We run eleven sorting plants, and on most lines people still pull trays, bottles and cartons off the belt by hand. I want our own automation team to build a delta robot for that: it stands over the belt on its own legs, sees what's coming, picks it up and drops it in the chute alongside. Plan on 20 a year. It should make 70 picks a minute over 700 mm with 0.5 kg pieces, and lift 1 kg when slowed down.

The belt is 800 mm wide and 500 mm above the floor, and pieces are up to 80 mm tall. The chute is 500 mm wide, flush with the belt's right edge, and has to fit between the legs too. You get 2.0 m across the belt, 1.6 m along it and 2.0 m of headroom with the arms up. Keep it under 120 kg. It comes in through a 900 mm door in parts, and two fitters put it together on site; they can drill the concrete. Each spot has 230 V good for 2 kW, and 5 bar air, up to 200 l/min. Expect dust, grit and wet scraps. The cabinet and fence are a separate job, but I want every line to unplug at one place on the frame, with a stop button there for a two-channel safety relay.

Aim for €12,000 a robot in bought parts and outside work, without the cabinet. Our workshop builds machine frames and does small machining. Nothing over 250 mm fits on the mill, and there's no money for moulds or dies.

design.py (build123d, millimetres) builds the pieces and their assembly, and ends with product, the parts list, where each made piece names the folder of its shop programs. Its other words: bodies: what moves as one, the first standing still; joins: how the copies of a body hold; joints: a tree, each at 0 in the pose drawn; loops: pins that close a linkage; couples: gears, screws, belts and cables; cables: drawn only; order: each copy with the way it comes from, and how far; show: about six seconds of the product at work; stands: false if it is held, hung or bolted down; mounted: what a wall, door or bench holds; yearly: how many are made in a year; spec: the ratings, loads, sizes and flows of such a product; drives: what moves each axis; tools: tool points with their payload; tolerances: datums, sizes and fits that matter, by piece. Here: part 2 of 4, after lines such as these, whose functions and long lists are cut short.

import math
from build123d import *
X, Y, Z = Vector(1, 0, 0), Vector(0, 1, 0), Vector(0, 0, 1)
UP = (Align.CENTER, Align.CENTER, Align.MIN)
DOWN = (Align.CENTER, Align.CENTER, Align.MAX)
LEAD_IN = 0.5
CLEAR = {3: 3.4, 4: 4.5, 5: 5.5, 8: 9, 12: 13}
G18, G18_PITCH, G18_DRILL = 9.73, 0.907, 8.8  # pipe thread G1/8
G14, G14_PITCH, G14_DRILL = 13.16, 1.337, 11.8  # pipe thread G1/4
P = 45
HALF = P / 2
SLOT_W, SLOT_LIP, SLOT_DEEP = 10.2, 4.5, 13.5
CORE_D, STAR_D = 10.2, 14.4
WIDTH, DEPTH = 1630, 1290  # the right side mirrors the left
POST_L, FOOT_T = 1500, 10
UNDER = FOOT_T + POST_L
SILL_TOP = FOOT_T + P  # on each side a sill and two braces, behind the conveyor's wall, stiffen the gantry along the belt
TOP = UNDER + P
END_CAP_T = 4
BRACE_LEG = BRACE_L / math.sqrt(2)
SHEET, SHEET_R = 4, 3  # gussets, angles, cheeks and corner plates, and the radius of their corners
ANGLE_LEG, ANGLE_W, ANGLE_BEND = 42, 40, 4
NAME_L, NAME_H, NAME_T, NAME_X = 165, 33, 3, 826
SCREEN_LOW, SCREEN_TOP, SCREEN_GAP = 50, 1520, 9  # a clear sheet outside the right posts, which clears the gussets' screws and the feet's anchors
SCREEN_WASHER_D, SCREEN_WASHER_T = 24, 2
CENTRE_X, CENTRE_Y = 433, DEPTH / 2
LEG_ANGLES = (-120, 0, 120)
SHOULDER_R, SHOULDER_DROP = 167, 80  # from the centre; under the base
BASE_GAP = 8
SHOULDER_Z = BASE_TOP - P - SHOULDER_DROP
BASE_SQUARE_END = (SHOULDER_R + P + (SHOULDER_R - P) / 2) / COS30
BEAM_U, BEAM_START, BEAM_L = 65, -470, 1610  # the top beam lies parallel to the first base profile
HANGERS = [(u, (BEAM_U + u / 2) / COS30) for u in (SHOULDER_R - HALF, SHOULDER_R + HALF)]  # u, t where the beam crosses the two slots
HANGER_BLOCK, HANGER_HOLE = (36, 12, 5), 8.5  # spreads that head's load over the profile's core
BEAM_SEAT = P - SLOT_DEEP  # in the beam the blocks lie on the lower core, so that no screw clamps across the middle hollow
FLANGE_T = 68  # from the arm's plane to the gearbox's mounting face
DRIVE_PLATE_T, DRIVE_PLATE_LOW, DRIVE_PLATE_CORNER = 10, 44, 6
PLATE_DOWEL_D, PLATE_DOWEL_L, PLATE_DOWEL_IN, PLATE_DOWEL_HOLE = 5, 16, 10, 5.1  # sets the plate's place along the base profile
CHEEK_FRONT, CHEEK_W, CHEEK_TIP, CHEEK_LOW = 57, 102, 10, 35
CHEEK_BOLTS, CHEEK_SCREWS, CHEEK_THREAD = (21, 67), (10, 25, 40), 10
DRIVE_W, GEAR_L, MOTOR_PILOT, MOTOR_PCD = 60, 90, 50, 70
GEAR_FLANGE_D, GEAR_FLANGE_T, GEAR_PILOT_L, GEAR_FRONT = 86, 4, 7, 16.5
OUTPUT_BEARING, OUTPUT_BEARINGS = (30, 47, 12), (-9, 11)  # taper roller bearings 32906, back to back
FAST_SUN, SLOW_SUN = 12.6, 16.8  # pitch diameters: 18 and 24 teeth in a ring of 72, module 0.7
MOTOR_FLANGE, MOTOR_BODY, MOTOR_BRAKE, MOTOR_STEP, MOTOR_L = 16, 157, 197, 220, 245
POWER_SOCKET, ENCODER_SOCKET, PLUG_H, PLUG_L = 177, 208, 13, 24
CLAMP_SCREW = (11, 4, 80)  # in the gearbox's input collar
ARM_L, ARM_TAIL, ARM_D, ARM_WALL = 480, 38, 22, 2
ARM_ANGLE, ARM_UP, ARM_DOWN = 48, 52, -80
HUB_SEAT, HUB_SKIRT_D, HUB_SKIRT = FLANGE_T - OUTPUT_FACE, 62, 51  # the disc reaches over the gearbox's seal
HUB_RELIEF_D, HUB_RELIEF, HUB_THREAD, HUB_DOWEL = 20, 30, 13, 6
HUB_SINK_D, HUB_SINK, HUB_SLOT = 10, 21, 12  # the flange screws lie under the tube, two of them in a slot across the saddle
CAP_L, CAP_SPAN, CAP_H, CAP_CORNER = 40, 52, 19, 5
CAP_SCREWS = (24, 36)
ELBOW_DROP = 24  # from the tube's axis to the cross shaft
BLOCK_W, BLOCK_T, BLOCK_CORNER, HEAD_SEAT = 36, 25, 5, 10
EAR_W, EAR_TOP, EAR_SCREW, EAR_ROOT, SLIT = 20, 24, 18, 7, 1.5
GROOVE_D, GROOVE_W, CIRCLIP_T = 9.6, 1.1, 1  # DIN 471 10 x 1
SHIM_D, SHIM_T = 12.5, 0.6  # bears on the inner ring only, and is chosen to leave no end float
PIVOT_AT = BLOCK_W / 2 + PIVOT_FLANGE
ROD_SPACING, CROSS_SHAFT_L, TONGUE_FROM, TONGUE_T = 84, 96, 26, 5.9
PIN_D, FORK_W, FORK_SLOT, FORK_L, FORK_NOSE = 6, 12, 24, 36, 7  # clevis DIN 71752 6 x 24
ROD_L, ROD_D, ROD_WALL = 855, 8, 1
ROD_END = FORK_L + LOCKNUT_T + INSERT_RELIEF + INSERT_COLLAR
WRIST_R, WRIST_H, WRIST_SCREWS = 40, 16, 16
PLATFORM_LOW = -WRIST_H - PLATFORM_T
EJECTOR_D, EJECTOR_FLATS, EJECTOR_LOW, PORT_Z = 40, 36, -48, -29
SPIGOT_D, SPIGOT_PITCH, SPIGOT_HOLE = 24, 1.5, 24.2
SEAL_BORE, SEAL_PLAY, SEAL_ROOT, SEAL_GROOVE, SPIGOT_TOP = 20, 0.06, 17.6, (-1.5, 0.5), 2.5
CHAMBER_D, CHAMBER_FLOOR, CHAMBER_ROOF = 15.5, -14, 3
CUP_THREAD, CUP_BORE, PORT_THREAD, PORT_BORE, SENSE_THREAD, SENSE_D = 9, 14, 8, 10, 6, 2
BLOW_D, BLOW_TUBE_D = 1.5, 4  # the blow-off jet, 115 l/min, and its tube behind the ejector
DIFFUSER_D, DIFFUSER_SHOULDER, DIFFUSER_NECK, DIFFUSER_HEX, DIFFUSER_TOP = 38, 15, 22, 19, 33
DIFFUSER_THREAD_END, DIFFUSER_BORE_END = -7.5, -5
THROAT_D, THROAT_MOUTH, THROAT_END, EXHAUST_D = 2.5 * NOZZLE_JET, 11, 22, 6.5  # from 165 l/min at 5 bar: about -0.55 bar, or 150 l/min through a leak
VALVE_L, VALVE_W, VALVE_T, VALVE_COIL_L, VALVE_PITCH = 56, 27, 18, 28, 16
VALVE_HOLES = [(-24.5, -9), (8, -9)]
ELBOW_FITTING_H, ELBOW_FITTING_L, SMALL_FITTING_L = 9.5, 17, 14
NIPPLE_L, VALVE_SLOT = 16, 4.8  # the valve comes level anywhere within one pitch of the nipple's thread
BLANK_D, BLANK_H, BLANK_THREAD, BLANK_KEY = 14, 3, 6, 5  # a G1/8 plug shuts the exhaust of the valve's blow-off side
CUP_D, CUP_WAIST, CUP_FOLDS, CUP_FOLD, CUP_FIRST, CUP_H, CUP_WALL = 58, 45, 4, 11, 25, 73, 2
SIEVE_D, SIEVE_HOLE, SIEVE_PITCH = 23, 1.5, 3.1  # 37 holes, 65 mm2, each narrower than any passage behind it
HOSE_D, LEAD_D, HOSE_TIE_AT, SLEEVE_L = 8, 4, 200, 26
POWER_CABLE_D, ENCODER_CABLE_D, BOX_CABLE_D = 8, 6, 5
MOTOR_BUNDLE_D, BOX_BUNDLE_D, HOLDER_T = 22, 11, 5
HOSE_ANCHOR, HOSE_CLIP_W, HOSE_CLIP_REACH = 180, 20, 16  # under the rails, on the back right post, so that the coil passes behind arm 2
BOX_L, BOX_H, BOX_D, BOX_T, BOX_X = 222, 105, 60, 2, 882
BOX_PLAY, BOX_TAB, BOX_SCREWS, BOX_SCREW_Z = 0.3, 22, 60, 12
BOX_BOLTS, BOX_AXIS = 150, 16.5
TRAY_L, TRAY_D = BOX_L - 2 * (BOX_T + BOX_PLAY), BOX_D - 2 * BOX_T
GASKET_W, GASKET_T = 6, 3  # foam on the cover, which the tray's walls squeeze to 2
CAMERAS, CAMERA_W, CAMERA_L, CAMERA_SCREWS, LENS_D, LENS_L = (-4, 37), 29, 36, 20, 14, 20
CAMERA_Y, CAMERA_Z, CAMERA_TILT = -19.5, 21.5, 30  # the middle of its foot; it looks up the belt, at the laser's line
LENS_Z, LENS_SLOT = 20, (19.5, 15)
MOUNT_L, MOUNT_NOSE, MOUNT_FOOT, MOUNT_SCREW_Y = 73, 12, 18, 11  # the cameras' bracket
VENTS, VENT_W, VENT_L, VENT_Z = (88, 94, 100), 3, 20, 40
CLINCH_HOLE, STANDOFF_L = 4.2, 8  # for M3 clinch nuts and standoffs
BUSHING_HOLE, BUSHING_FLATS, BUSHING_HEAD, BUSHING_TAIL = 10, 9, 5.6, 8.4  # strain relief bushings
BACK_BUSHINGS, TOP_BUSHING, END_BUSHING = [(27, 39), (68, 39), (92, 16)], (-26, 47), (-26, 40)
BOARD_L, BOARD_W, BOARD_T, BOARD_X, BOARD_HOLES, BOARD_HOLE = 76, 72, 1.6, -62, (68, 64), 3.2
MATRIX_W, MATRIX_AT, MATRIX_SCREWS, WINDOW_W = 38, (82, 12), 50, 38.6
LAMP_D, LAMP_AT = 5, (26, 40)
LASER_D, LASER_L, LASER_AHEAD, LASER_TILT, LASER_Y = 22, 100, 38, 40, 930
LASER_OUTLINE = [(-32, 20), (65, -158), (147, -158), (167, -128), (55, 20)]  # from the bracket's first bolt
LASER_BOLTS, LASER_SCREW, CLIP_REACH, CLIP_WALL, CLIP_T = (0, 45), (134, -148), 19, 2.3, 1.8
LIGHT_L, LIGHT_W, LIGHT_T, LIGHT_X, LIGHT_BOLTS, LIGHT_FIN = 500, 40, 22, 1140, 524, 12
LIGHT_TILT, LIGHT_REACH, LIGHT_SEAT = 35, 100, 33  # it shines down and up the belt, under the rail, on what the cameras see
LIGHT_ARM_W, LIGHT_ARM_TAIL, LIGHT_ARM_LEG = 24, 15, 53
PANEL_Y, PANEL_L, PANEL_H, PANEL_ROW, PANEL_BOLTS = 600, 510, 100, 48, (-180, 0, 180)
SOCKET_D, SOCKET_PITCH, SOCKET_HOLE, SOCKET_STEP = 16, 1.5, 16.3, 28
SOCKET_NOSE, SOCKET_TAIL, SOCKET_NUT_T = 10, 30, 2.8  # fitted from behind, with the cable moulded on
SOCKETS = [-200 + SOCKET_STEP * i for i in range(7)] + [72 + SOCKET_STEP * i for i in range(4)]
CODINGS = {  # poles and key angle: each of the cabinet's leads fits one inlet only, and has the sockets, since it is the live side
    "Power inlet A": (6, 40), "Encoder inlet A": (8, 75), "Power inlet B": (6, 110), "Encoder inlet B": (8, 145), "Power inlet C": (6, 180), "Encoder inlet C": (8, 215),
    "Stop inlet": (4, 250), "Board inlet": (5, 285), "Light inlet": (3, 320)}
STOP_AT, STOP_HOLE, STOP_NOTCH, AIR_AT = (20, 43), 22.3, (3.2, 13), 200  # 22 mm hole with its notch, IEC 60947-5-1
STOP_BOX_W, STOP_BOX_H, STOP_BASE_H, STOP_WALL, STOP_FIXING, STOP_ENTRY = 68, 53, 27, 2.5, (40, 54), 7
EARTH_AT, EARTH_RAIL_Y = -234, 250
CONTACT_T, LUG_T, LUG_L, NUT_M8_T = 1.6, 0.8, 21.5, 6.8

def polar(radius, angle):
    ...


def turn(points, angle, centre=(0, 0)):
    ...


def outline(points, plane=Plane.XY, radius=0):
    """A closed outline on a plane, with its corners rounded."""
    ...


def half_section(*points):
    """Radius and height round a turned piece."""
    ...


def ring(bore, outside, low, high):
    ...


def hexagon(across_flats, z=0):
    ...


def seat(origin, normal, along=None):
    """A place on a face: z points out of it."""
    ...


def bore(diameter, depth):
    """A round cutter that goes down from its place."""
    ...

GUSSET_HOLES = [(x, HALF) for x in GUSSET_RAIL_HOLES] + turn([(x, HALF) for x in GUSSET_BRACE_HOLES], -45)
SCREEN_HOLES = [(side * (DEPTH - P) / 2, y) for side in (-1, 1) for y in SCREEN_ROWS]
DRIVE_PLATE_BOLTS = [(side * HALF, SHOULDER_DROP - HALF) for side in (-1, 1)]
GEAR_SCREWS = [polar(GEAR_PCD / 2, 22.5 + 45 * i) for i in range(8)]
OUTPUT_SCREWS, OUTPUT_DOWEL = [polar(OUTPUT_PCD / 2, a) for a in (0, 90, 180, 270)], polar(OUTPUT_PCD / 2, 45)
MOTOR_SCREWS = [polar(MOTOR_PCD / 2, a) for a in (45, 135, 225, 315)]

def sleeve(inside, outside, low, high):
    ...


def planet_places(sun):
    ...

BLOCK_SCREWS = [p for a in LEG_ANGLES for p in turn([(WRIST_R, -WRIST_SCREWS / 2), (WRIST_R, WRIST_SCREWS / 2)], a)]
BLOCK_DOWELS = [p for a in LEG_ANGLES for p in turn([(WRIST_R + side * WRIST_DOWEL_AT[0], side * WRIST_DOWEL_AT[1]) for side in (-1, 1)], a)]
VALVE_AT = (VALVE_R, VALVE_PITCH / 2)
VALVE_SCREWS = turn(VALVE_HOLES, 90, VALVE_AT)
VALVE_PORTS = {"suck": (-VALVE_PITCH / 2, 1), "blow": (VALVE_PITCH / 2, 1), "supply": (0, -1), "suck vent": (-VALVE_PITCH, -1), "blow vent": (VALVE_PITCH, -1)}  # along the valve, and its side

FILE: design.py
def make_diffuser():
    core, r = (SPIGOT_D - SPIGOT_PITCH) / 2, DIFFUSER_D / 2
    with BuildPart() as diffuser:
        revolve(half_section((SPIGOT_D / 2, -WRIST_H), (r, -WRIST_H), (r, DIFFUSER_SHOULDER - 1), (r - 1, DIFFUSER_SHOULDER), (0, DIFFUSER_SHOULDER),
                             (0, CHAMBER_ROOF), (SEAL_BORE / 2, CHAMBER_ROOF), (SEAL_BORE / 2, DIFFUSER_BORE_END + 1), (SEAL_BORE / 2 + LEAD_IN, DIFFUSER_BORE_END),
                             (core, DIFFUSER_BORE_END), (core, DIFFUSER_THREAD_END), (SPIGOT_D / 2, DIFFUSER_THREAD_END)), Axis.Z)
        extrude(hexagon(DIFFUSER_HEX, DIFFUSER_SHOULDER), DIFFUSER_TOP - DIFFUSER_SHOULDER)
        revolve(half_section((0, CHAMBER_ROOF), (THROAT_MOUTH / 2, CHAMBER_ROOF), (THROAT_D / 2, CHAMBER_ROOF + (THROAT_MOUTH - THROAT_D) / 2), (THROAT_D / 2, THROAT_END),
                             (EXHAUST_D / 2, DIFFUSER_TOP), (0, DIFFUSER_TOP)), Axis.Z, mode=Mode.SUBTRACT)
    return diffuser.part


def make_o_ring():
    with BuildPart() as seal:
        Torus((17 + 1.5) / 2, 1.5 / 2)
    return seal.part


def make_valve_body():
    with BuildPart() as body:
        Box(VALVE_L, VALVE_W, VALVE_T, align=UP)
        fillet(body.edges().filter_by(Axis.X), 1)
        with Locations(*VALVE_HOLES):
            Hole(3.3 / 2)
        with Locations(*[seat((x, side * VALVE_W / 2, VALVE_T / 2), Y * side) for x, side in VALVE_PORTS.values()]):
            add(bore(G18, PORT_THREAD), mode=Mode.SUBTRACT)
    return body.part


def make_valve_coil():
    with BuildPart() as coil:
        with Locations(((VALVE_L + VALVE_COIL_L) / 2, 0, VALVE_T / 2)):
            Box(VALVE_COIL_L, VALVE_W - 1, VALVE_T - 0.6)
        chamfer(coil.edges().filter_by(Axis.X), 1.5)
        with Locations(seat((VALVE_L / 2 + VALVE_COIL_L, 0, VALVE_T / 2), X)):
            Cylinder(6, 4, align=UP)
    return coil.part


def make_nipple():
    with BuildPart() as nipple:
        extrude(hexagon(12), NIPPLE_L)
        revolve(ring(0, G18, -6, NIPPLE_L + 6), Axis.Z)
        Hole(5 / 2)
    return nipple.part


def make_push_in_fitting():
    with BuildPart() as fitting:
        revolve(half_section((3, -6), (G18 / 2 - 0.5, -6), (G18 / 2, -5.5), (G18 / 2, 0), (6.9, 0), (6.9, 18.5), (5, 18.5), (5, 19.6), (6, 19.6), (6, 21), (3, 21)), Axis.Z)
        extrude(hexagon(14), 5)
        Hole(3)
        with Locations((0, 0, 21)):
            Hole(HOSE_D / 2 + 0.1, 18.5)
    return fitting.part


def make_blow_elbow():
    with BuildPart() as elbow:
        extrude(hexagon(12), 4)
        Cylinder(G18 / 2, 6, align=DOWN)
        Cylinder(5, ELBOW_FITTING_H + 5, align=UP)
        with Locations(seat((ELBOW_FITTING_L, 0, ELBOW_FITTING_H), X)):
            Cylinder(4.5, ELBOW_FITTING_L, align=DOWN)
            Hole(BLOW_TUBE_D / 2 + 0.1, 12)
            Hole(3 / 2, ELBOW_FITTING_L)
        with Locations((0, 0, ELBOW_FITTING_H + 2)):
            Hole(4 / 2, ELBOW_FITTING_H + 8)
    return elbow.part


def make_blow_fitting():
    with BuildPart() as fitting:
        extrude(hexagon(10), 4)
        Cylinder(5 / 2, 4, align=DOWN)
        Cylinder(4.5, SMALL_FITTING_L, align=UP)
        Hole(2.5 / 2)
        with Locations((0, 0, SMALL_FITTING_L)):
            Hole(BLOW_TUBE_D / 2 + 0.1, 12)
    return fitting.part


def make_silencer():
    with BuildPart() as silencer:
        extrude(hexagon(12), 4)
        Cylinder(G18 / 2, 6, align=DOWN)
        Cylinder(5, 6, align=UP)
    return silencer.part


def make_blanking_plug():
    with BuildPart() as plug:
        Cylinder(G18 / 2, BLANK_THREAD, align=DOWN)
        Cylinder(BLANK_D / 2, BLANK_H, align=UP)
        ends = plug.edges().filter_by(GeomType.CIRCLE).sort_by(Axis.Z)
        chamfer([ends[0], ends[-1]], LEAD_IN)
        extrude(hexagon(BLANK_KEY, BLANK_H), -BLANK_KEY, mode=Mode.SUBTRACT)
    return plug.part


def make_vacuum_switch():
    with BuildPart() as switch:
        extrude(hexagon(12), 5)
        Cylinder(5 / 2, 4.5, align=DOWN)
        Cylinder(5.8, 15, align=UP)
    return switch.part


def make_cup_fitting():
    with BuildPart() as fitting:
        revolve(half_section((4, 8), (G14 / 2 - 0.8, 8), (G14 / 2, 7.2), (G14 / 2, 0), (8, 0), (8, -16), (13, -16), (13, -20),
                             (SIEVE_D / 2, -20), (SIEVE_D / 2, -19), (SIEVE_D / 2 - 1, -19), (4, -14)), Axis.Z)
        extrude(hexagon(32, -4), 4)
        Hole(4)
    return fitting.part


def make_cup_filter():
    with BuildPart() as sieve:
        with BuildSketch(Plane.XY.offset(-20)):
            Circle(SIEVE_D / 2)
            Circle(SIEVE_HOLE / 2, mode=Mode.SUBTRACT)
            for row in (1, 2, 3):
                with PolarLocations(row * SIEVE_PITCH, 6 * row):
                    Circle(SIEVE_HOLE / 2, mode=Mode.SUBTRACT)
        extrude(amount=1)
    return sieve.part


def make_cup():
    folds = [p for i in range(CUP_FOLDS) for p in ((CUP_D / 2 + 1, -CUP_FIRST - i * CUP_FOLD), (CUP_WAIST / 2, -CUP_FIRST - (i + 0.5) * CUP_FOLD))]
    with BuildPart() as cup:
        with BuildSketch(Plane.XZ) as wall:
            with BuildLine():
                Polyline((8, -4), (16, -4), (16, -17), (CUP_WAIST / 2 + 2, -19), *folds, (CUP_D / 2, 2 - CUP_H), (CUP_D / 2, -CUP_H), (CUP_D / 2 - 1.5, -CUP_H),
                         *[(r - CUP_WALL, z) for r, z in reversed(folds)], (CUP_WAIST / 2 - 0.5, -20), (14, -20), (14, -16), (8, -16), close=True)
            make_face()
            fillet(wall.vertices().filter_by(lambda v: 5 - CUP_H < v.Y < 1 - CUP_FIRST), 1.6)
        revolve(axis=Axis.Z)
    return cup.part


def make_hose_coupling():
    guard = [p for z in range(26, 50, 4) for p in ((4.6, z), (5.6, z + 1), (5.6, z + 2), (4.6, z + 3))]
    half = [(9, 8), (7, 9), (7, 16), (5, 17), (5, 25), *guard, (0, 49)]
    with BuildPart() as coupling:
        revolve(half_section(*[(r, -z) for r, z in reversed(half)], *half), Axis.Z)
        extrude(hexagon(17, 9), 6)
        Hole(HOSE_D / 2 + 0.1)
    return coupling.part


def band(carrier, line, width, head=True):
    """A strap drawn round a tube and a line that lies along it at +x."""
    reach = (carrier + line) / 2
    with BuildPart() as strap:
        with BuildSketch():
            for grow, mode in ((1, Mode.ADD), (0, Mode.SUBTRACT)):
                big, small = carrier / 2 + grow, line / 2 + grow
                lean = math.degrees(math.acos((big - small) / reach))
                (ax, ay), (bx, by) = polar(big, lean), polar(small, lean)
                Circle(big, mode=mode)
                with Locations((reach, 0)):
                    Circle(small, mode=mode)
                Polygon((ax, -ay), (reach + bx, -by), (reach + bx, by), (ax, ay), align=None, mode=mode)
            if head:
                with Locations((-carrier / 2 - 2.2, 0)):
                    Rectangle(3.6, 5)
        extrude(amount=width / 2, both=True)
    return strap.part


def make_hose_tie():
    return band(ROD_D, HOSE_D, 4.8)


def make_rod_tie():
    return band(ROD_D, LEAD_D, 2.5)


def make_arm_tie():
    return band(ARM_D, LEAD_D, 3.6)


def make_lead_sleeve():
    return band(ROD_D, LEAD_D, SLEEVE_L, head=False)


def slot_holder(bundle, across=False):
    """A holder that snaps behind the lips of a slot along x, with its tie drawn round a bundle."""
    half, barb, tie = SLOT_W / 2, -SLOT_LIP - 0.05, Plane((0, 0, HOLDER_T + bundle / 2), z_dir=Y if across else X)
    leg = [(half - 1.3, 0), (half, 0), (half, barb), (half + 0.6, barb), (half - 0.6, barb - 3), (half - 1.3, barb - 3)]
    with BuildPart() as holder:
        Box(16, 20, HOLDER_T, align=UP)
        for side in (-1, 1):
            extrude(outline([(side * y, z) for y, z in leg], Plane.YZ), 16 / 2, both=True)
        with BuildSketch(tie):
            Circle(bundle / 2 + 1.3)
            Circle(bundle / 2 + 0.1, mode=Mode.SUBTRACT)
        extrude(amount=4.8 / 2, both=True)
    return holder.part


# ---------------------------------------------------------------- sensor box

BOARD_POSTS = [(BOARD_X + i * BOARD_HOLES[0] / 2, j * BOARD_HOLES[1] / 2) for i in (-1, 1) for j in (-1, 1)]
CAMERA_HOLES = [x + side * CAMERA_SCREWS / 2 for x in CAMERAS for side in (-1, 1)]
CAMERA_FOOT = Pos(0, CAMERA_Y, CAMERA_Z) * Rot(CAMERA_TILT, 0, 0)
MOUNT_X, MOUNT_SCREWS = sum(CAMERAS) / 2, [(x, MOUNT_SCREW_Y) for x in CAMERAS]
MOUNT_RIDGE = CAMERA_Z - CAMERA_Y * math.tan(math.radians(CAMERA_TILT))  # where the slope meets the upright
MATRIX_POSTS = [(MATRIX_AT[0], MATRIX_AT[1] + side * MATRIX_SCREWS / 2) for side in (-1, 1)]
COVER_SCREWS = [(end, side * BOX_SCREWS / 2) for end in (-1, 1) for side in (-1, 1)]


def channel(width, height, plane):
    """A U of the box's sheet, open toward +y, bent at a radius of one thickness."""
    with BuildSketch(plane) as section:
        with Locations((0, height)):
            RectangleRounded(width, 2 * height, 2 * BOX_T)
            RectangleRounded(width - 2 * BOX_T, 2 * (height - BOX_T), BOX_T, mode=Mode.SUBTRACT)
            Rectangle(2 * width, 2 * height, align=(Align.CENTER, Align.MIN), mode=Mode.SUBTRACT)
    return section.sketch


def bushing_outline(grow=0):
    with BuildSketch() as sketch:
        Circle(BUSHING_HOLE / 2 + grow)
        Rectangle(2 * BUSHING_HOLE, BUSHING_FLATS + 2 * grow, mode=Mode.INTERSECT)
    return sketch.sketch


def bushing_cutter():
    with BuildPart() as cutter:
        extrude(bushing_outline(), -BOX_T)
    return cutter.part


TRAY_BUSHINGS = [*[seat((x, y, 0), -Z, X) for x, y in BACK_BUSHINGS], seat((TOP_BUSHING[0], BOX_H / 2, TOP_BUSHING[1]), Y, X)]
COVER_BUSHING = seat((BOX_L / 2, *END_BUSHING), X, Z)


def make_box_tray():
    with BuildPart() as tray:
        extrude(channel(BOX_H, TRAY_D, Plane.YZ), TRAY_L / 2 - 2 * BOX_T, both=True)
        extrude(channel(TRAY_L, BOX_TAB, Plane.XZ), BOX_H / 2 - 2 * BOX_T, both=True)
        with Locations(*[(0, side * (BOX_H - BOX_T) / 2, 3 * BOX_T) for side in (-1, 1)]):
            Box(TRAY_L, BOX_T, TRAY_D - 3 * BOX_T, align=UP)
        for places, diameter in ((BOARD_POSTS, CLINCH_HOLE), (MOUNT_SCREWS, CLEAR[3])):
            with Locations(*places):
                Hole(diameter / 2)
        with BuildSketch(Plane.XZ):  # bolts above, and the way of their key below
            with Locations(*[(side * BOX_BOLTS / 2, BOX_AXIS) for side in (-1, 1)]):
                Circle(CLEAR[8] / 2)
        extrude(amount=BOX_H, both=True, mode=Mode.SUBTRACT)
        with BuildSketch(Plane.XZ):
            with Locations(*[(x, LENS_Z) for x in CAMERAS]):
                SlotOverall(*LENS_SLOT, rotation=90)
            with Locations(*[(x, VENT_Z) for x in VENTS]):
                SlotOverall(VENT_L, VENT_W, rotation=90)
        extrude(amount=BOX_H, mode=Mode.SUBTRACT)
        with Locations(*TRAY_BUSHINGS):
            add(bushing_cutter(), mode=Mode.SUBTRACT)
        with Locations(*[seat((end * TRAY_L / 2, y, BOX_SCREW_Z), X * end) for end, y in COVER_SCREWS]):
            add(bore(CLINCH_HOLE, BOX_T), mode=Mode.SUBTRACT)
    return tray.part


def make_box_cover():
    with BuildPart() as cover:
        extrude(channel(BOX_L, BOX_D, Plane((0, 0, BOX_D), x_dir=X, z_dir=Y)), BOX_H / 2, both=True)
        with Locations(MATRIX_AT):
            Box(WINDOW_W, WINDOW_W, 3 * BOX_D, mode=Mode.SUBTRACT)
        with Locations(*MATRIX_POSTS):
            Hole(CLINCH_HOLE / 2)
        with Locations(*[seat((end * BOX_L / 2, y, BOX_SCREW_Z), X * end) for end, y in COVER_SCREWS]):
            add(bore(CLEAR[3], BOX_T), mode=Mode.SUBTRACT)
        with Locations(COVER_BUSHING):
            add(bushing_cutter(), mode=Mode.SUBTRACT)
        with Locations(seat((BOX_L / 2, *LAMP_AT), X)):
            add(bore(LAMP_D, BOX_T), mode=Mode.SUBTRACT)
    return cover.part


def make_box_gasket():
    with BuildPart() as strip:
        Box(TRAY_L, GASKET_W, GASKET_T, align=DOWN)
    return strip.part


def make_camera_bracket():
    under_ridge = MOUNT_RIDGE - BOX_T / math.tan(math.radians(45 - CAMERA_TILT / 2))
    nose = turn([(-MOUNT_NOSE, 0), (-MOUNT_NOSE, -BOX_T)], CAMERA_TILT, (CAMERA_Y, CAMERA_Z))
    bends = [((0, 2 * BOX_T), BOX_T), ((-BOX_T, BOX_T), 2 * BOX_T), ((0, MOUNT_RIDGE), 2 * BOX_T), ((-BOX_T, under_ridge), BOX_T)]
    with BuildPart() as bracket:
        with BuildSketch(Plane.YZ.offset(MOUNT_X)) as section:
            Polygon((-BOX_T, BOX_T), (MOUNT_FOOT, BOX_T), (MOUNT_FOOT, 2 * BOX_T), (0, 2 * BOX_T), (0, MOUNT_RIDGE), *nose, (-BOX_T, under_ridge), align=None)
            for corner, radius in bends:
                fillet(section.vertices().sort_by_distance(corner)[0], radius)
        extrude(amount=MOUNT_L / 2, both=True)
        with Locations(*[CAMERA_FOOT * Pos(x, 0, 0) for x in CAMERA_HOLES]):
            add(bore(CLEAR[3], BOX_T), mode=Mode.SUBTRACT)
        with Locations(*MOUNT_SCREWS):
            Hole(CLINCH_HOLE / 2)
    return bracket.part


def make_sensor_board():
    with BuildPart() as board:
        with BuildSketch():
            Rectangle(BOARD_L, BOARD_W)
            with GridLocations(*BOARD_HOLES, 2, 2):
                Circle(BOARD_HOLE / 2, mode=Mode.SUBTRACT)
        extrude(amount=BOARD_T)
    return board.part


def make_standoff():
    return sleeve(3, CLINCH_HOLE, 0, STANDOFF_L)


def make_clinch_nut():
    with BuildPart() as clinch:
        revolve(half_section((3 / 2, -0.9), (CLINCH_HOLE / 2, -0.9), (CLINCH_HOLE / 2, 0), (6.3 / 2, 0), (6.3 / 2, 1.5), (3 / 2, 1.5)), Axis.Z)
    return clinch.part


def make_camera():
    with BuildPart() as camera:
        Box(CAMERA_W, CAMERA_L, CAMERA_W, align=UP)
        chamfer(camera.edges().filter_by(Axis.Y), 1.5)
        with Locations(seat((0, -CAMERA_L / 2, CAMERA_W / 2), -Y)):
            Cylinder(LENS_D / 2, LENS_L, align=UP)
        with Locations(seat((0, -CAMERA_L / 2 - LENS_L, CAMERA_W / 2), -Y)):
            Hole(LENS_D / 2 - 1.5, 1)
        with GridLocations(CAMERA_SCREWS, 0, 2, 1):
            Cylinder(3 / 2, 6, align=UP, mode=Mode.SUBTRACT)
    return camera.part


def make_matrix_board():
    with BuildPart() as board:
        Box(MATRIX_W, MATRIX_SCREWS + 8, BOARD_T, align=DOWN)
        with GridLocations(0, MATRIX_SCREWS, 1, 2):
            Hole(BOARD_HOLE / 2)
    return board.part


def make_matrix():
    with BuildPart() as matrix:
        Box(MATRIX_W, MATRIX_W, STANDOFF_L, align=UP)
        with Locations((0, 0, STANDOFF_L)), GridLocations(MATRIX_W / 8, MATRIX_W / 8, 8, 8):
            Hole(3.7 / 2, 0.4)
    return matrix.part


def make_lamp():
    with BuildPart() as lamp:
        revolve(half_section((0, 0), (2.9, 0), (2.9, 1), (LAMP_D / 2, 1), (LAMP_D / 2, 6.1), (0, 6.1)), Axis.Z)
        with Locations((0, 0, 6.1)):
            Sphere(LAMP_D / 2)
        Box(3, 0.5, 4, align=DOWN)
    return lamp.part


def bushing(cord):
    """Two hinged halves that grip a cord and snap into the wall."""
    r, behind_wall = BUSHING_HOLE / 2, -BOX_T - 0.1
    with BuildPart() as halves:
        revolve(half_section((0, 0), (r - 0.1, 0), (r - 0.1, behind_wall), (r + 0.5, behind_wall), (r - 0.9, -BUSHING_TAIL), (0, -BUSHING_TAIL)), Axis.Z)
        Box(4 * r, BUSHING_FLATS - 0.2, 4 * BUSHING_TAIL, mode=Mode.INTERSECT)
        Box(4 * r, 0.3, BUSHING_TAIL, align=DOWN, mode=Mode.SUBTRACT)
        extrude(bushing_outline(1.4), BUSHING_HEAD)
        fillet(halves.faces().sort_by(Axis.Z)[-1].edges(), 0.8)
        Hole(cord / 2)
    return halves.part


# ---------------------------------------------------------------- laser, light and socket plate

def make_laser_bracket():
    with BuildPart() as bracket:
        extrude(outline(LASER_OUTLINE, radius=SHEET_R), SHEET, dir=Z)
        with Locations(*[(x, 0) for x in LASER_BOLTS]):
            Hole(CLEAR[8] / 2)
        with Locations(LASER_SCREW):
            Hole(CLEAR[5] / 2)
    return bracket.part


def make_line_laser():
    r, tail = LASER_D / 2, LASER_AHEAD - LASER_L
    with BuildPart() as laser:
        revolve(half_section((0, tail), (r - 2, tail), (r, tail + 2), (r, 18), (r - 1, 19), (r - 1, LASER_AHEAD - 1), (r - 2, LASER_AHEAD), (5, LASER_AHEAD), (5, LASER_AHEAD - 2), (0, LASER_AHEAD - 2)), Axis.Z)
    return laser.part


def p_clip(d, width, reach, hole):
    r = d / 2 + CLIP_WALL
    with BuildPart() as clip:
        with BuildSketch(Plane.XZ):
            with Locations((0, r)):
                Circle(r)
            Rectangle(reach + width / 2, CLIP_T, align=(Align.MIN, Align.MIN))
            with Locations((0, r)):
                Circle(d / 2, mode=Mode.SUBTRACT)
        extrude(amount=width / 2, both=True)
        with Locations((reach, 0, CLIP_T)):
            add(bore(hole, CLIP_T), mode=Mode.SUBTRACT)
    return clip.part


def make_p_clip():
    return p_clip(LASER_D, 12, CLIP_REACH, 5.3)


def make_hose_clip():
    return p_clip(HOSE_D, HOSE_CLIP_W, HOSE_CLIP_REACH, 8.4)


LIGHT_FOOT = Pos(LIGHT_REACH, 0, 0) * Rot(0, LIGHT_TILT, 0) * Pos(LIGHT_SEAT, 0, 0)

def make_light_bracket():
    knee = (LIGHT_REACH + SHEET * math.tan(math.radians(LIGHT_TILT / 2)), SHEET)
    tip = turn([(LIGHT_ARM_LEG, 0), (LIGHT_ARM_LEG, SHEET)], -LIGHT_TILT, (LIGHT_REACH, 0))
    with BuildPart() as bracket:
        with BuildSketch(Plane.XZ) as section:
            Polygon((-LIGHT_ARM_TAIL, 0), (LIGHT_REACH, 0), *tip, knee, (-LIGHT_ARM_TAIL, SHEET), align=None)
            fillet(section.vertices().sort_by_distance((LIGHT_REACH, 0))[0], ANGLE_BEND)
            fillet(section.vertices().sort_by_distance(knee)[0], ANGLE_BEND + SHEET)
        extrude(amount=LIGHT_ARM_W / 2, both=True)
        ends = bracket.edges().filter_by(lambda edge: abs(edge.length - SHEET) < 0.001)
        fillet(ends, SHEET_R)
        with Locations(Pos(0, 0, SHEET), LIGHT_FOOT * Pos(0, 0, SHEET)):
            add(bore(CLEAR[8], SHEET), mode=Mode.SUBTRACT)
    return bracket.part


def make_light_body():
    with BuildPart() as body:
        Box(LIGHT_BOLTS + 24, LIGHT_W, SHEET, align=UP)
        with GridLocations(0, (LIGHT_W - 2) / 4, 1, 5):
            Box(LIGHT_L - 20, 2, LIGHT_FIN, align=DOWN)
        with GridLocations(LIGHT_BOLTS, 0, 2, 1):
            Hole(CLEAR[8] / 2)
    return body.part


def make_light_diffuser():
    with BuildPart() as diffuser:
        with Locations((0, 0, SHEET)):
            Box(LIGHT_L, LIGHT_W, LIGHT_T - SHEET, align=UP)
        fillet(diffuser.edges().filter_by(Axis.X).group_by(Axis.Z)[-1], 12)
    return diffuser.part


STOP_SCREWS = [(STOP_AT[0] + i * STOP_FIXING[0] / 2, STOP_AT[1] + j * STOP_FIXING[1] / 2) for i in (-1, 1) for j in (-1, 1)]


def make_socket_plate():
    with BuildPart() as plate:
        with BuildSketch():
            with Locations((0, PANEL_H / 2 - HALF)):
                RectangleRounded(PANEL_L, PANEL_H, SHEET_R)
            with Locations(*[(x, 0) for x in PANEL_BOLTS], (EARTH_AT, PANEL_ROW)):
                Circle(CLEAR[8] / 2, mode=Mode.SUBTRACT)
            with Locations(*[(x, PANEL_ROW) for x in (*SOCKETS, AIR_AT)]):
                Circle(SOCKET_HOLE / 2, mode=Mode.SUBTRACT)
            with Locations(*STOP_SCREWS):
                Circle(4 / 2, mode=Mode.SUBTRACT)
        extrude(amount=SHEET)
    return plate.part


def socket_shell():
    r = SOCKET_D / 2
    return half_section((0, -SOCKET_TAIL), (5.5, -SOCKET_TAIL), (r, -14), (r, -3), (10, -3), (10, 0), (r, 0), (r, SOCKET_NOSE), (0, SOCKET_NOSE))


def make_camera_socket():
    with BuildPart() as socket:
        revolve(socket_shell(), Axis.Z)
        revolve(ring(8.4, 12, 1, SOCKET_NOSE), Axis.Z, mode=Mode.SUBTRACT)
        with Locations((0, 4.2, SOCKET_NOSE)):
            Box(1, 1.4, SOCKET_NOSE - 1, align=DOWN, mode=Mode.SUBTRACT)  # keyway
    return socket.part


def coded_inlet(poles, key):
    """Pins in a shroud, with a wide main key and a narrow one at its own angle."""
    with BuildPart() as inlet:
        revolve(socket_shell(), Axis.Z)
        with Locations((0, 0, SOCKET_NOSE)):
            Hole(12 / 2, SOCKET_NOSE - 1)
        with PolarLocations(3.2, poles):
            Cylinder(0.5, SOCKET_NOSE - 3, align=UP)
        for angle, width in ((0, 2), (key, 1.2)):
            with PolarLocations(5.7, 1, 90 + angle):
                Box(1.4, width, SOCKET_NOSE - 1, align=UP)
    return inlet.part


def make_earth_lug():
    with BuildPart() as lug:
        with BuildSketch():
            Circle(6)
            Rectangle(LUG_L / 2 + 1, 3.4, align=(Align.MIN, Align.CENTER))
            Circle(8.4 / 2, mode=Mode.SUBTRACT)
        extrude(amount=LUG_T)
        with Locations(seat((LUG_L, 0, 2), X)):
            Cylinder(4.9 / 2, LUG_L / 2 - 0.25, align=DOWN)
            Hole(3.8 / 2, 5)
    return lug.part


def make_air_inlet():
    with BuildPart() as union:
        extrude(hexagon(19), 5)
        revolve(ring(HOSE_D + 0.2, SOCKET_D, -18, 0), Axis.Z)
        revolve(ring(HOSE_D + 0.2, 14, 5, 18), Axis.Z)
        Hole(HOSE_D / 2 + 0.1)
    return union.part


def stop_shell(low, high, inset=0):
    with BuildPart() as shell:
        with BuildSketch(Plane.XY.offset(low)):
            RectangleRounded(STOP_BOX_W - 2 * inset, STOP_BOX_W - 2 * inset, 5 - inset)
        extrude(amount=high - low)
    return shell.part


STOP_GLAND = seat((0, STOP_BOX_W / 2, STOP_BASE_H / 2), Y, X)


def make_stop_box():
    with BuildPart() as box:
        add(stop_shell(0, STOP_BASE_H))
        add(stop_shell(STOP_WALL, STOP_BASE_H, STOP_WALL), mode=Mode.SUBTRACT)
        with GridLocations(*STOP_FIXING, 2, 2):
            Hole(CLEAR[4] / 2)
        with Locations(STOP_GLAND):
            add(bore(18, STOP_ENTRY))
            add(bore(12, STOP_ENTRY), mode=Mode.SUBTRACT)
    return box.part


def make_stop_lid():
    with BuildPart() as lid:
        add(stop_shell(STOP_BASE_H, STOP_BOX_H))
        fillet(lid.edges().group_by(Axis.Z)[-1], 2)
        add(stop_shell(STOP_BASE_H, STOP_BOX_H - STOP_WALL, STOP_WALL), mode=Mode.SUBTRACT)
        Hole(STOP_HOLE / 2)
        Box(*STOP_NOTCH, 2 * STOP_BOX_H, align=(Align.CENTER, Align.MIN, Align.MIN), mode=Mode.SUBTRACT)
        with Locations((0, 0, STOP_BOX_H)), GridLocations(STOP_BOX_W - 13, STOP_BOX_W - 13, 2, 2):  # its sunk, captive screws
            Hole(3, 1.5)
    return lid.part


def make_stop_gland():
    with BuildPart() as gland:
        revolve(half_section((0, -8), (6, -8), (6, 5.5), (8.35, 5.5), (8.35, 16), (6, 22), (0, 22)), Axis.Z)
        extrude(hexagon(15), 3.5)
        Hole(BOX_CABLE_D / 2)
    return gland.part


def make_stop_body():
    with BuildPart() as body:
        revolve(half_section((0, -13), (11, -13), (11, 0), (14.75, 0), (14.75, 10), (13.75, 11), (9.1, 11), (9.1, 5), (0, 5)), Axis.Z)
        Box(STOP_NOTCH[0] - 0.2, STOP_NOTCH[1] - 0.2, 2, align=(Align.CENTER, Align.MIN, Align.MAX))
    return body.part


def make_stop_head():
    with BuildPart() as head:
        with Locations((0, 0, 20)):
            Cylinder(20, 19, align=UP)
        fillet(head.edges().group_by(Axis.Z)[-1], 9.5)
        with Locations((0, 0, 10)):
            Cylinder(9.1, 10, align=UP)
    return head.part


def make_stop_contacts():
    with BuildPart() as contacts:
        revolve(ring(22, 29, -13, -STOP_WALL), Axis.Z)
        with Locations((0, 0, -13)):
            Box(29.5, 29.5, 6, align=DOWN)
            with GridLocations(10, 0, 2, 1):
                Box(9.7, 38, 34, align=DOWN)
    return contacts.part


def make_end_cap():
    with BuildPart() as cap:
        with BuildSketch():
            RectangleRounded(P, P, 2)
        extrude(amount=END_CAP_T)
        Cylinder(CORE_D / 2 - 0.5, 8, align=DOWN)
        for z in (-3, -5.5, -8):
            revolve(ring(0, CORE_D, z, z + 1.2), Axis.Z)
    return cap.part


# ---------------------------------------------------------------- standard fasteners

def cap_screw(d, length):
    """ISO 4762"""
    head, key = {3: (5.5, 2.5), 4: (7, 3), 5: (8.5, 4), 8: (13, 6)}[d]
    with BuildPart() as screw:
        revolve(half_section((0, -length), (0.4 * d, -length), (d / 2, 0.1 * d - length), (d / 2, 0), (head / 2, 0), (head / 2, 0.9 * d), (head / 2 - 0.1 * d, d), (0, d)), Axis.Z)
        extrude(hexagon(key, d), -0.55 * d, mode=Mode.SUBTRACT)
    return screw.part


def button_screw(d, length):
    """ISO 7380"""
    head, key = {3: (5.7, 2), 5: (9.5, 3), 8: (14, 5)}[d]
    high = 0.55 * d
    with BuildPart() as screw:
        with BuildSketch(Plane.XZ):
            with BuildLine():
                Polyline((0.4 * d, high), (0, high), (0, -length), (0.42 * d, -length), (d / 2, 0.08 * d - length), (d / 2, 0), (head / 2, 0), (head / 2, 0.15 * high))
                RadiusArc((head / 2, 0.15 * high), (0.4 * d, high), -0.55 * head)
            make_face()
        revolve(axis=Axis.Z)
        extrude(hexagon(key, high), -0.6 * high, mode=Mode.SUBTRACT)
    return screw.part


def countersunk_screw(d, length):
    """ISO 10642"""
    with BuildPart() as screw:
        revolve(half_section((0, -length), (0.4 * d, -length), (d / 2, 0.1 * d - length), (d / 2, -0.62 * d), (1.12 * d, 0), (0, 0)), Axis.Z)
        extrude(hexagon({4: 2.5, 12: 8}[d]), -0.4 * d, mode=Mode.SUBTRACT)
    return screw.part


def nut(d, across_flats, high):
    with BuildPart() as piece:
        extrude(hexagon(across_flats), high)
        Hole(d / 2)
    return piece.part


def nylon_insert_nut(d, across_flats, high, in_all):
    """ISO 7040"""
    with BuildPart() as piece:
        extrude(hexagon(across_flats), high)
        revolve(half_section((0, high), (0.47 * across_flats, high), (0.4 * across_flats, in_all), (0, in_all)), Axis.Z)
        Hole(d / 2)
    return piece.part


def dowel(d, length):
    """ISO 2338"""
    with BuildPart() as pin:
        Cylinder(d / 2, length, align=UP)
        chamfer(pin.edges().filter_by(GeomType.CIRCLE), d / 10)
    return pin.part


def make_hammer_nut():
    long, wide, thick, bevel, neck = 19.5, 9.8, 6, 2.5, 2.5
    with BuildPart() as hammer:
        extrude(outline([(-long / 2, 0), (-long / 2, bevel - thick), (bevel - long / 2, -thick), (long / 2 - bevel, -thick), (long / 2, bevel - thick), (long / 2, 0)], Plane.YZ), wide / 2, both=True)
        for across, amount, mode in ((long, -thick, Mode.INTERSECT), (wide, neck, Mode.ADD)):
            with BuildSketch() as plan:
                Rectangle(wide, across)
                fillet([v for v in plan.vertices() if v.X * v.Y > 0], 0.45 * wide)  # lets it turn a quarter
            extrude(amount=amount, mode=mode)
        Hole(8 / 2)
    return hammer.part


# ---------------------------------------------------------------- places

def point(place, x=0, y=0, z=0):
    return (place * Pos(x, y, z)).position


def way(place, x=0, y=0, z=0):
    return point(place, x, y, z) - place.position


def each(places, *moves):
    return [place * move for place in places for move in moves]


SIDES = (-1, 1)
FLIP, ALONG_T = Rot(180, 0, 0), Rot(-90, 0, 0)
ELBOW_U, ELBOW_Z = turn([(ARM_L, -ELBOW_DROP)], ARM_ANGLE, (SHOULDER_R, SHOULDER_Z))[0]
ROD_LEAN = math.degrees(math.asin((ELBOW_U - WRIST_R) / ROD_L))
PLATFORM = Pos(CENTRE_X, CENTRE_Y, ELBOW_Z - polar(ROD_L, ROD_LEAN)[0])

LEGS = [Pos(CENTRE_X, CENTRE_Y, SHOULDER_Z) * Rot(0, 0, a) for a in LEG_ANGLES]
SHOULDERS = each(LEGS, Pos(SHOULDER_R, 0, 0))
ARMS = each(SHOULDERS, Rot(0, -ARM_ANGLE, 0))
HUBS = each(ARMS, ALONG_T)
GEARBOXES = each(SHOULDERS, Pos(0, FLANGE_T, 0) * ALONG_T)
OUTPUTS = each(HUBS, Pos(0, 0, FLANGE_T))
MOTORS = each(GEARBOXES, Pos(0, 0, GEAR_L))
DRIVE_PLATES = each(GEARBOXES, FLIP)
ELBOWS = each(HUBS, Pos(ARM_L, 0, 0))
WRISTS = [PLATFORM * Rot(0, 0, a) * Pos(WRIST_R, 0, 0) for a in LEG_ANGLES]
LINKS = each(WRISTS, Rot(0, ROD_LEAN, 0))
RODS = each(LINKS, *[Pos(0, side * ROD_SPACING / 2, 0) for side in SIDES])
ROD_ENDS = each(RODS, Pos(0, 0, ROD_L) * FLIP, Pos())
CROSS_SHAFTS = each(LINKS, Pos(0, 0, ROD_L) * ALONG_T, ALONG_T)
PIVOTS = each(CROSS_SHAFTS, Pos(0, 0, -PIVOT_AT), Pos(0, 0, PIVOT_AT) * FLIP)
PINS = each(ROD_ENDS, Rot(0, 90, 0) * Pos(0, 0, FORK_W / 2))
VALVE = PLATFORM * Pos(*VALVE_AT, PLATFORM_LOW - VALVE_T) * Rot(0, 0, 90)
PORTS = {name: VALVE * seat((x, side * VALVE_W / 2, VALVE_T / 2), Y * side, Z) for name, (x, side) in VALVE_PORTS.items()}
AIR_FITTING, BLOW_ELBOW = PORTS["supply"], PORTS["blow"] * Rot(0, 0, 90)
BLOW_FITTING = PLATFORM * seat((0, EJECTOR_FLATS / 2, PORT_Z), Y, X)
VACUUM_SWITCH = PLATFORM * seat((-EJECTOR_FLATS / 2, 0, PORT_Z), -X, Y)
CUP = PLATFORM * Pos(0, 0, EJECTOR_LOW)
HOSE_TIE = RODS[3] * Pos(0, 0, HOSE_TIE_AT)
COUPLING = PLATFORM * seat((157, -21, 70), (0, 0.54, 1))  # off the rod, which leaves the hose slack for the wrist's whole swing
ROD_TIES = [RODS[4] * Pos(0, 0, z) * Rot(0, 0, 90) for z in (300, 520, 730)]
LEAD_SLEEVE = RODS[4] * Pos(0, 0, 150) * Rot(0, 0, 90)
ARM_TIES = [ARMS[2] * seat((x, 0, 0), X, -Y) for x in (70, 390)]  # the lead lies on the tube's side, where the base can't pinch it

CORNERS = [(x, y, inx, iny) for x, inx in ((HALF, 1), (WIDTH - HALF, -1)) for y, iny in ((HALF, 1), (DEPTH - HALF, -1))]
BEAM = LEGS[0] * Pos(BEAM_U, 0, TOP - SHOULDER_Z)
BOX = Pos(BOX_X, DEPTH - HALF + BOX_AXIS, UNDER - BOX_H / 2) * Rot(90, 0, 0)
LASER_BRACKET = seat((CENTRE_X + SHOULDER_R + P, LASER_Y, UNDER + HALF), X, Y)
LASER_CLIP = LASER_BRACKET * Pos(*LASER_SCREW, SHEET) * Rot(0, 0, 180 + LASER_TILT) * Pos(-CLIP_REACH, 0, 0)
LASER = LASER_CLIP * Pos(0, 0, LASER_D / 2 + CLIP_WALL) * ALONG_T
LIGHT_BRACKETS = [seat((LIGHT_X + side * LIGHT_BOLTS / 2, DEPTH - HALF, TOP), Z, -Y) for side in SIDES]
LIGHT = Pos(LIGHT_BOLTS / 2, 0, 0) * LIGHT_BRACKETS[0] * LIGHT_FOOT * seat((0, 0, 0), -Z, Y)
HOSE_SEAT = seat((WIDTH - HALF, DEPTH - P, UNDER - HOSE_ANCHOR), -Y, Z)
HOSE_CLIP = HOSE_SEAT * Rot(0, 0, -90) * Pos(-HOSE_CLIP_REACH, 0, 0)
SCREEN = seat((WIDTH, DEPTH / 2, (SCREEN_LOW + SCREEN_TOP) / 2), X, Y)
PANEL = seat((WIDTH, PANEL_Y, UNDER + HALF), X, Y)
PANEL_SOCKETS = [PANEL * Pos(x, PANEL_ROW, 0) for x in SOCKETS]
INLETS = dict(zip(CODINGS, (*PANEL_SOCKETS[:8], PANEL_SOCKETS[-1])))
STOP_BOX = PANEL * Pos(*STOP_AT, SHEET)
STOP = STOP_BOX * Pos(0, 0, STOP_BOX_H)
AIR_INLET = PANEL * Pos(AIR_AT, PANEL_ROW, SHEET)
EARTHS = [PANEL * seat((EARTH_AT, PANEL_ROW, 0), -Z, -X), seat((WIDTH - HALF, EARTH_RAIL_Y, TOP), Z, Y)]  # on the socket plate and on the rail
CROSS_SLOT_X = CENTRE_X + SHOULDER_R + HALF
HOLDERS = {  # with the profile that each sits in
    "Motor cable holder": [(seat((CROSS_SLOT_X, 570, TOP), Z, Y), "Cross member-1")],
    "Box cable holder": [(seat((1200, DEPTH - HALF, TOP), Z, X), "Long rail-2")],
    "Lead holder": [(seat((790, DEPTH - P, UNDER + HALF), -Y, -X), "Long rail-2"), (seat((CROSS_SLOT_X, 1100, UNDER), -Z, -Y), "Cross member-1"),
                    (SHOULDERS[2] * seat((P, -100, SHOULDER_DROP + HALF), X, Y), "Base profile-3")],
    "Hose holder": [(seat((WIDTH - HALF, 1080, UNDER), -Z, -Y), "Side rail-2")],
}


def gusset_place(tip, along, outward, face):
    """A gusset on the face where a brace's tip meets a rail or post, and the four slot seats under it."""
    place = seat(tip, along.cross(outward), along)
    slots = [along, along, along - outward, along - outward]
    seats = [seat(point(place, x, y), face, slot) for (x, y), slot in zip(GUSSET_HOLES, slots)]
    return place * Pos(0, 0, 0 if way(place, z=1).dot(face) > 0 else -SHEET), seats


def beam_angle(slot, across):
    """An angle at the beam's side, its foot over the slot of the rail that runs along slot, and its two slot seats."""
    start, run = point(BEAM, P), way(BEAM, y=1)
    place = BEAM * Pos(HALF, (HALF - start.dot(across)) / run.dot(across), 0)
    return place, [seat(point(place, HALF), Z, slot), seat(point(place, z=HALF), way(place, 1), run)]


GUSSETS = [gusset_place(tip, along, outward, Y * -iny) for x, y, inx, iny in CORNERS for tip, along, outward in (
    (Vector(x + inx * (HALF + BRACE_LEG), y - iny * HALF, UNDER), X * -inx, Z), (Vector(x + inx * HALF, y - iny * HALF, UNDER - BRACE_LEG), Z, X * -inx))]
GUSSETS += [gusset_place(tip, along, outward, X * -inx) for x, y, inx, iny in CORNERS for tip, along, outward in (
    (Vector(x - inx * HALF, y + iny * (HALF + BRACE_LEG), SILL_TOP), Y * -iny, -Z), (Vector(x - inx * HALF, y + iny * HALF, SILL_TOP + BRACE_LEG), -Z, Y * -iny))]
POST_ANGLES = [seat(Vector(x, y, UNDER) + inward * HALF, -Z, inward) for x, y, inx, iny in CORNERS for inward in (X * inx, Y * iny)]
POST_ANGLES += [seat((x, y + iny * HALF, SILL_TOP), Z, Y * iny) for x, y, _, iny in CORNERS]
CROSS_ANGLES = [seat((CENTRE_X + SHOULDER_R + side * P, y, UNDER + HALF), Y * iny, X * side) for side in SIDES for y, iny in ((P, 1), (DEPTH - P, -1))]
BEAM_ANGLES = [beam_angle(X, Y), beam_angle(Y, X)]
DRIVE_ANGLES = each(SHOULDERS, *[seat((side * HALF, FLANGE_T, SHOULDER_DROP), -Z, Y) for side in SIDES])
ANGLE_SEATS = (Pos(HALF, 0, 0), seat((0, 0, HALF), X, Z))


def base_seats(k, side, top):
    """The two slot seats near one end of base profile k."""
    return [LEGS[k] * seat((u, side * t, SHOULDER_DROP + P * top), Z if top else -Z, Y) for u, t in HANGERS]


SLOTS = {  # seats on the profiles' slots, each with a hammer nut: z out of the face, x along the slot
    "gussets": [s for _, seats in GUSSETS for s in seats],
    "posts": each(POST_ANGLES, *ANGLE_SEATS),
    "cross member": each(CROSS_ANGLES, *ANGLE_SEATS),
    "beam": [s for _, seats in BEAM_ANGLES for s in seats],
    "corners": [s for k in range(3) for side in SIDES for s in base_seats(k, side, False)] + base_seats(0, -1, True) + base_seats(0, 1, True) + base_seats(2, -1, True),
    "drive angles": each(DRIVE_ANGLES, ANGLE_SEATS[0]),
    "cheeks": each(SHOULDERS, *[seat((side * P, CHEEK_FRONT + t, SHOULDER_DROP + HALF), X * side, Y) for side in SIDES for t in CHEEK_BOLTS]),
    "fittings": [*[LASER_BRACKET * Pos(x, 0, 0) for x in LASER_BOLTS], *[place * Rot(0, 0, 90) for place in LIGHT_BRACKETS], *[PANEL * Pos(x, 0, 0) for x in PANEL_BOLTS]],
    "earth": EARTHS[1:],
    "box": [BOX * seat((side * BOX_BOLTS / 2, BOX_H / 2, BOX_AXIS), -Y, X) for side in SIDES],
    "hose": [HOSE_SEAT],
    "screen": [SCREEN * Pos(x, y, 0) * Rot(0, 0, 90) for x, y in SCREEN_HOLES],
    "hangers": base_seats(1, 1, True) + base_seats(1, -1, True) + base_seats(2, 1, True),
}
ALL_SLOTS = [s for seats in SLOTS.values() for s in seats]
FRAME_SLOTS = ALL_SLOTS[:-len(SLOTS["box"] + SLOTS["hose"] + SLOTS["screen"] + SLOTS["hangers"])]
HANGER_BLOCKS = [*each(SLOTS["hangers"][:2], Pos(0, 0, BASE_GAP + P - SLOT_DEEP)),
                 *[seat(point(s, z=BASE_GAP + P + BEAM_SEAT), Z, way(BEAM, y=1)) for s in SLOTS["hangers"][2:]]]

PLACES = {
    "Foot": [Pos(x, y, 0) for x, y, _, _ in CORNERS],
    "Foot screw": [Pos(x, y, 0) * FLIP for x, y, _, _ in CORNERS],
    "Post": [Pos(x, y, FOOT_T) for x, y, _, _ in CORNERS],
    "Side rail": [seat((x, END_CAP_T, UNDER + HALF), Y, X) for x in (HALF, WIDTH - HALF)],
    "End cap": [seat((x, y - iny * (HALF - END_CAP_T), UNDER + HALF), Y * -iny, X) for x, y, _, iny in CORNERS],
    "Long rail": [seat((P, y, UNDER + HALF), X, Y) for y in (HALF, DEPTH - HALF)],
    "Sill": [seat((x, P, SILL_TOP - HALF), Y, X) for x in (HALF, WIDTH - HALF)],
    "Brace": [*[seat((x + inx * (HALF + BRACE_LEG / 2), y, UNDER - BRACE_LEG / 2), (inx, 0, 1), (-inx, 0, 1)) * Pos(HALF, 0, 0) for x, y, inx, _ in CORNERS],
              *[seat((x, y + iny * (HALF + BRACE_LEG / 2), SILL_TOP + BRACE_LEG / 2), (0, iny, -1), (0, -iny, -1)) * Pos(HALF, 0, 0) for x, y, _, iny in CORNERS]],
    "Gusset": [place for place, _ in GUSSETS],
    "Angle": POST_ANGLES + CROSS_ANGLES + [place for place, _ in BEAM_ANGLES],
    "Drive angle": DRIVE_ANGLES,
    "Cross member": [seat((CENTRE_X + SHOULDER_R, P, UNDER + HALF), Y, X)],
    "Top beam": [BEAM * seat((0, BEAM_START, P), Y, Z)],
    "Name plate": [seat((NAME_X, 0, TOP - NAME_H / 2), -Y, X)],
    "Screen": [SCREEN * Pos(0, 0, SCREEN_GAP)],
    "Screen spacer": SLOTS["screen"],
    "Screen washer": each(SLOTS["screen"], Pos(0, 0, SCREEN_GAP + SHEET)),
    "Screen screw": each(SLOTS["screen"], Pos(0, 0, SCREEN_GAP + SHEET + SCREEN_WASHER_T)),
    "Base profile": each(SHOULDERS, seat((0, -BASE_SQUARE_END, SHOULDER_DROP + HALF), Y, X)),
    "Corner plate": each(LEGS, *[Rot(0, 0, 60) * Pos(0, 0, z) for z in (SHOULDER_DROP - SHEET, SHOULDER_DROP + P)]),
    "Short spacer": each(SLOTS["hangers"][:4], Pos(0, 0, SHEET)),
    "Long spacer": each(SLOTS["hangers"][4:], Pos(0, 0, SHEET)),
    "Hanger block": HANGER_BLOCKS,
    "Short hanger screw": each(HANGER_BLOCKS[:2], Pos(0, 0, HANGER_BLOCK[2])),
    "Long hanger screw": each(HANGER_BLOCKS[2:], Pos(0, 0, HANGER_BLOCK[2])),
    "Hammer nut": each(ALL_SLOTS, Pos(0, 0, -SLOT_LIP)),
    "Frame screw": each(FRAME_SLOTS, Pos(0, 0, SHEET)),
    "Drive plate": DRIVE_PLATES,
    "Plate dowel": each(DRIVE_PLATES, seat((0, SHOULDER_DROP - PLATE_DOWEL_IN, DRIVE_PLATE_T / 2), Y)),
    "Drive cheek": each(SHOULDERS, *[seat((u, CHEEK_FRONT, 0), X, Y) for u in (-P - SHEET, P)]),
    "Cheek screw": each(DRIVE_PLATES, *[seat((side * (P + SHEET), y, DRIVE_PLATE_T / 2), X * side) for side in SIDES for y in CHEEK_SCREWS]),
    "Plate screw": each(DRIVE_PLATES, *[Pos(x, y, DRIVE_PLATE_T) for x, y in DRIVE_PLATE_BOLTS]),
    "Plate nut": each(DRIVE_PLATES, *[Pos(x, y, -SHEET) * FLIP for x, y in DRIVE_PLATE_BOLTS]),
    "Gearbox screw": each(GEARBOXES, *[Pos(x, y, GEAR_FLANGE_T) for x, y in GEAR_SCREWS]),
    "Gearbox nose": GEARBOXES,
    "Gearbox ring": GEARBOXES,
    "Gearbox adapter": GEARBOXES,
    "Gearbox plug": each(GEARBOXES, seat((CLAMP_SCREW[0], DRIVE_W / 2, CLAMP_SCREW[2]), Y)),
    "Gearbox seal": GEARBOXES,
    "Output bearing outer ring": each(GEARBOXES, *[Pos(0, 0, z) for z in OUTPUT_BEARINGS]),
    "Output bearing inner ring": each(GEARBOXES, *[Pos(0, 0, z) for z in OUTPUT_BEARINGS]),
    "Input bearing outer ring": each(GEARBOXES, Pos(0, 0, 59)),
    "Input bearing inner ring": each(GEARBOXES, Pos(0, 0, 59)),
    "Gearbox output": OUTPUTS,
    "Slow planet": each(OUTPUTS, *[Pos(x, y, 0) for x, y in planet_places(SLOW_SUN)]),
    "Gearbox carrier": GEARBOXES,
    "Fast planet": each(GEARBOXES, *[Pos(x, y, 0) for x, y in planet_places(FAST_SUN)]),
    "Gearbox input": GEARBOXES,
    "Clamp screw": each(GEARBOXES, seat(CLAMP_SCREW, Y)),
    "Motor screw": each(MOTORS, *[Pos(x, y, MOTOR_FLANGE) for x, y in MOTOR_SCREWS]),
    "Motor flange": MOTORS,
    "Motor housing": MOTORS,
    "Motor stator": MOTORS,
    "Motor rotor": MOTORS,
    "Front bearing outer ring": each(MOTORS, Pos(0, 0, 3)),
    "Front bearing inner ring": each(MOTORS, Pos(0, 0, 3)),
    "Rear bearing outer ring": each(MOTORS, Pos(0, 0, MOTOR_BODY + 1)),
    "Rear bearing inner ring": each(MOTORS, Pos(0, 0, MOTOR_BODY + 1)),
    "Brake housing": MOTORS,
    "Brake magnet": MOTORS,
    "Brake disc": MOTORS,
    "Encoder cap": MOTORS,
    "Encoder board": MOTORS,
    "Encoder disc": MOTORS,
    "Motor plug": each(MOTORS, *[seat((-DRIVE_W / 2 - 2, 0, z), -X, (0, -rise, -1)) for z, rise in ((POWER_SOCKET, 0.1), (ENCODER_SOCKET, 0.8))]),
    "Flange dowel": each(HUBS, Pos(*OUTPUT_DOWEL, HUB_SEAT - HUB_DOWEL)),
    "Hub": HUBS,
    "Hub screw": each(HUBS, *[Pos(x, y, HUB_SINK) * FLIP for x, y in OUTPUT_SCREWS]),
    "Arm tube": each(ARMS, Rot(0, 90, 0)),
    "Tube plug": each(ARMS, seat((-ARM_TAIL, 0, 0), -X), seat((ARM_L + BLOCK_T / 2, 0, 0), X)),
    "Arm cap": HUBS,
    "Cap screw": each(HUBS, *[Pos(i * CAP_SCREWS[0] / 2, j * CAP_SCREWS[1] / 2, -CAP_H) * FLIP for i in SIDES for j in SIDES]),
    "Dowel": each(HUBS, Pos(0, 0, -CAP_H), Pos(ARM_L, 0, -BLOCK_W / 2)),
    "Elbow block": ELBOWS,
    "Elbow screw": each(ELBOWS, Pos(0, -EAR_SCREW, -EAR_W / 2) * FLIP),
    "Cross shaft": CROSS_SHAFTS,
    "Pivot outer ring": PIVOTS,
    "Pivot inner ring": PIVOTS,
    "Pin bush": each(CROSS_SHAFTS, *[seat((0, 0, side * ROD_SPACING / 2), X) for side in SIDES]),
    "Shim": each(PIVOTS, Pos(0, 0, -SHIM_T)),
    "Circlip": each(PIVOTS, Pos(0, 0, -SHIM_T - CIRCLIP_T)),
    "Clevis": ROD_ENDS,
    "Clevis pin": PINS,
    "E-clip": each(PINS, Pos(0, 0, -FORK_W - 0.82)),
    "Locknut": each(ROD_ENDS, Pos(0, 0, FORK_L)),
    "Rod insert": each(ROD_ENDS, Pos(0, 0, ROD_END) * FLIP),
    "Rod tube": each(RODS, Pos(0, 0, ROD_END)),
    "Platform plate": [PLATFORM * Pos(0, 0, PLATFORM_LOW)],
    "Wrist block": each(WRISTS, ALONG_T),
    "Block screw": [PLATFORM * Pos(x, y, PLATFORM_LOW) * FLIP for x, y in BLOCK_SCREWS],
    "Block dowel": [PLATFORM * Pos(x, y, PLATFORM_LOW) for x, y in BLOCK_DOWELS],
    "Ejector body": [PLATFORM],
    "Nozzle": [PLATFORM * Pos(0, 0, CHAMBER_FLOOR)],
    "O-ring": [PLATFORM * Pos(0, 0, sum(SEAL_GROOVE) / 2)],
    "Diffuser": [PLATFORM],
    "Nipple": [PLATFORM * seat((EJECTOR_FLATS / 2, 0, PORT_Z), X, Y)],
    "Valve body": [VALVE],
    "Valve coil": [VALVE],
    "Valve screw": [PLATFORM * Pos(x, y, PLATFORM_LOW - VALVE_T) * FLIP for x, y in VALVE_SCREWS],
    "Valve nut": [PLATFORM * Pos(x, y, -WRIST_H) for x, y in VALVE_SCREWS],
    "Push-in fitting": [AIR_FITTING],
    "Silencer": [PORTS["suck vent"]],
    "Blanking plug": [PORTS["blow vent"]],
    "Blow elbow": [BLOW_ELBOW],
    "Blow fitting": [BLOW_FITTING],
    "Vacuum switch": [VACUUM_SWITCH],
    "Cup fitting": [CUP],
    "Cup filter": [CUP],
    "Cup": [CUP],
    "Hose coupling": [COUPLING],
    "Hose tie": [HOSE_TIE],
    "Hose clip": [HOSE_CLIP],
    "Hose clip screw": [HOSE_SEAT * Pos(0, 0, CLIP_T)],
    "Rod tie": ROD_TIES,
    "Arm tie": ARM_TIES,
    "Lead sleeve": [LEAD_SLEEVE],
    **{name: [place for place, _ in seats] for name, seats in HOLDERS.items()},
    "Box tray": [BOX],
    "Box cover": [BOX],
    "Box gasket": [BOX * Pos(0, side * (BOX_H - GASKET_W) / 2, BOX_D - BOX_T) for side in SIDES],
    "Box screw": each(SLOTS["box"], Pos(0, 0, BOX_T)),
    "Standoff": [BOX * Pos(x, y, 0) for x, y in BOARD_POSTS] + [BOX * Pos(x, y, BOX_D) * FLIP for x, y in MATRIX_POSTS],
    "Clinch nut": [BOX * seat((end * (TRAY_L / 2 - BOX_T), y, BOX_SCREW_Z), X * -end) for end, y in COVER_SCREWS] + [BOX * Pos(x, y, 2 * BOX_T) for x, y in MOUNT_SCREWS],
    "Small screw": [*[BOX * Pos(x, y, STANDOFF_L + BOARD_T) for x, y in BOARD_POSTS], *[BOX * Pos(x, y, BOX_D - STANDOFF_L - BOARD_T) * FLIP for x, y in MATRIX_POSTS],
                    *[BOX * CAMERA_FOOT * Pos(x, 0, -BOX_T) * FLIP for x in CAMERA_HOLES], *[BOX * seat((end * BOX_L / 2, y, BOX_SCREW_Z), X * end) for end, y in COVER_SCREWS],
                    *[BOX * Pos(x, y, 0) * FLIP for x, y in MOUNT_SCREWS]],
    "Sensor board": [BOX * Pos(BOARD_X, 0, STANDOFF_L)],
    "Camera bracket": [BOX],
    "Camera": [BOX * CAMERA_FOOT * Pos(x, 0, 0) for x in CAMERAS],
    "Matrix board": [BOX * Pos(*MATRIX_AT, BOX_D - STANDOFF_L)],

    "Matrix": [BOX * Pos(*MATRIX_AT, BOX_D - STANDOFF_L)],
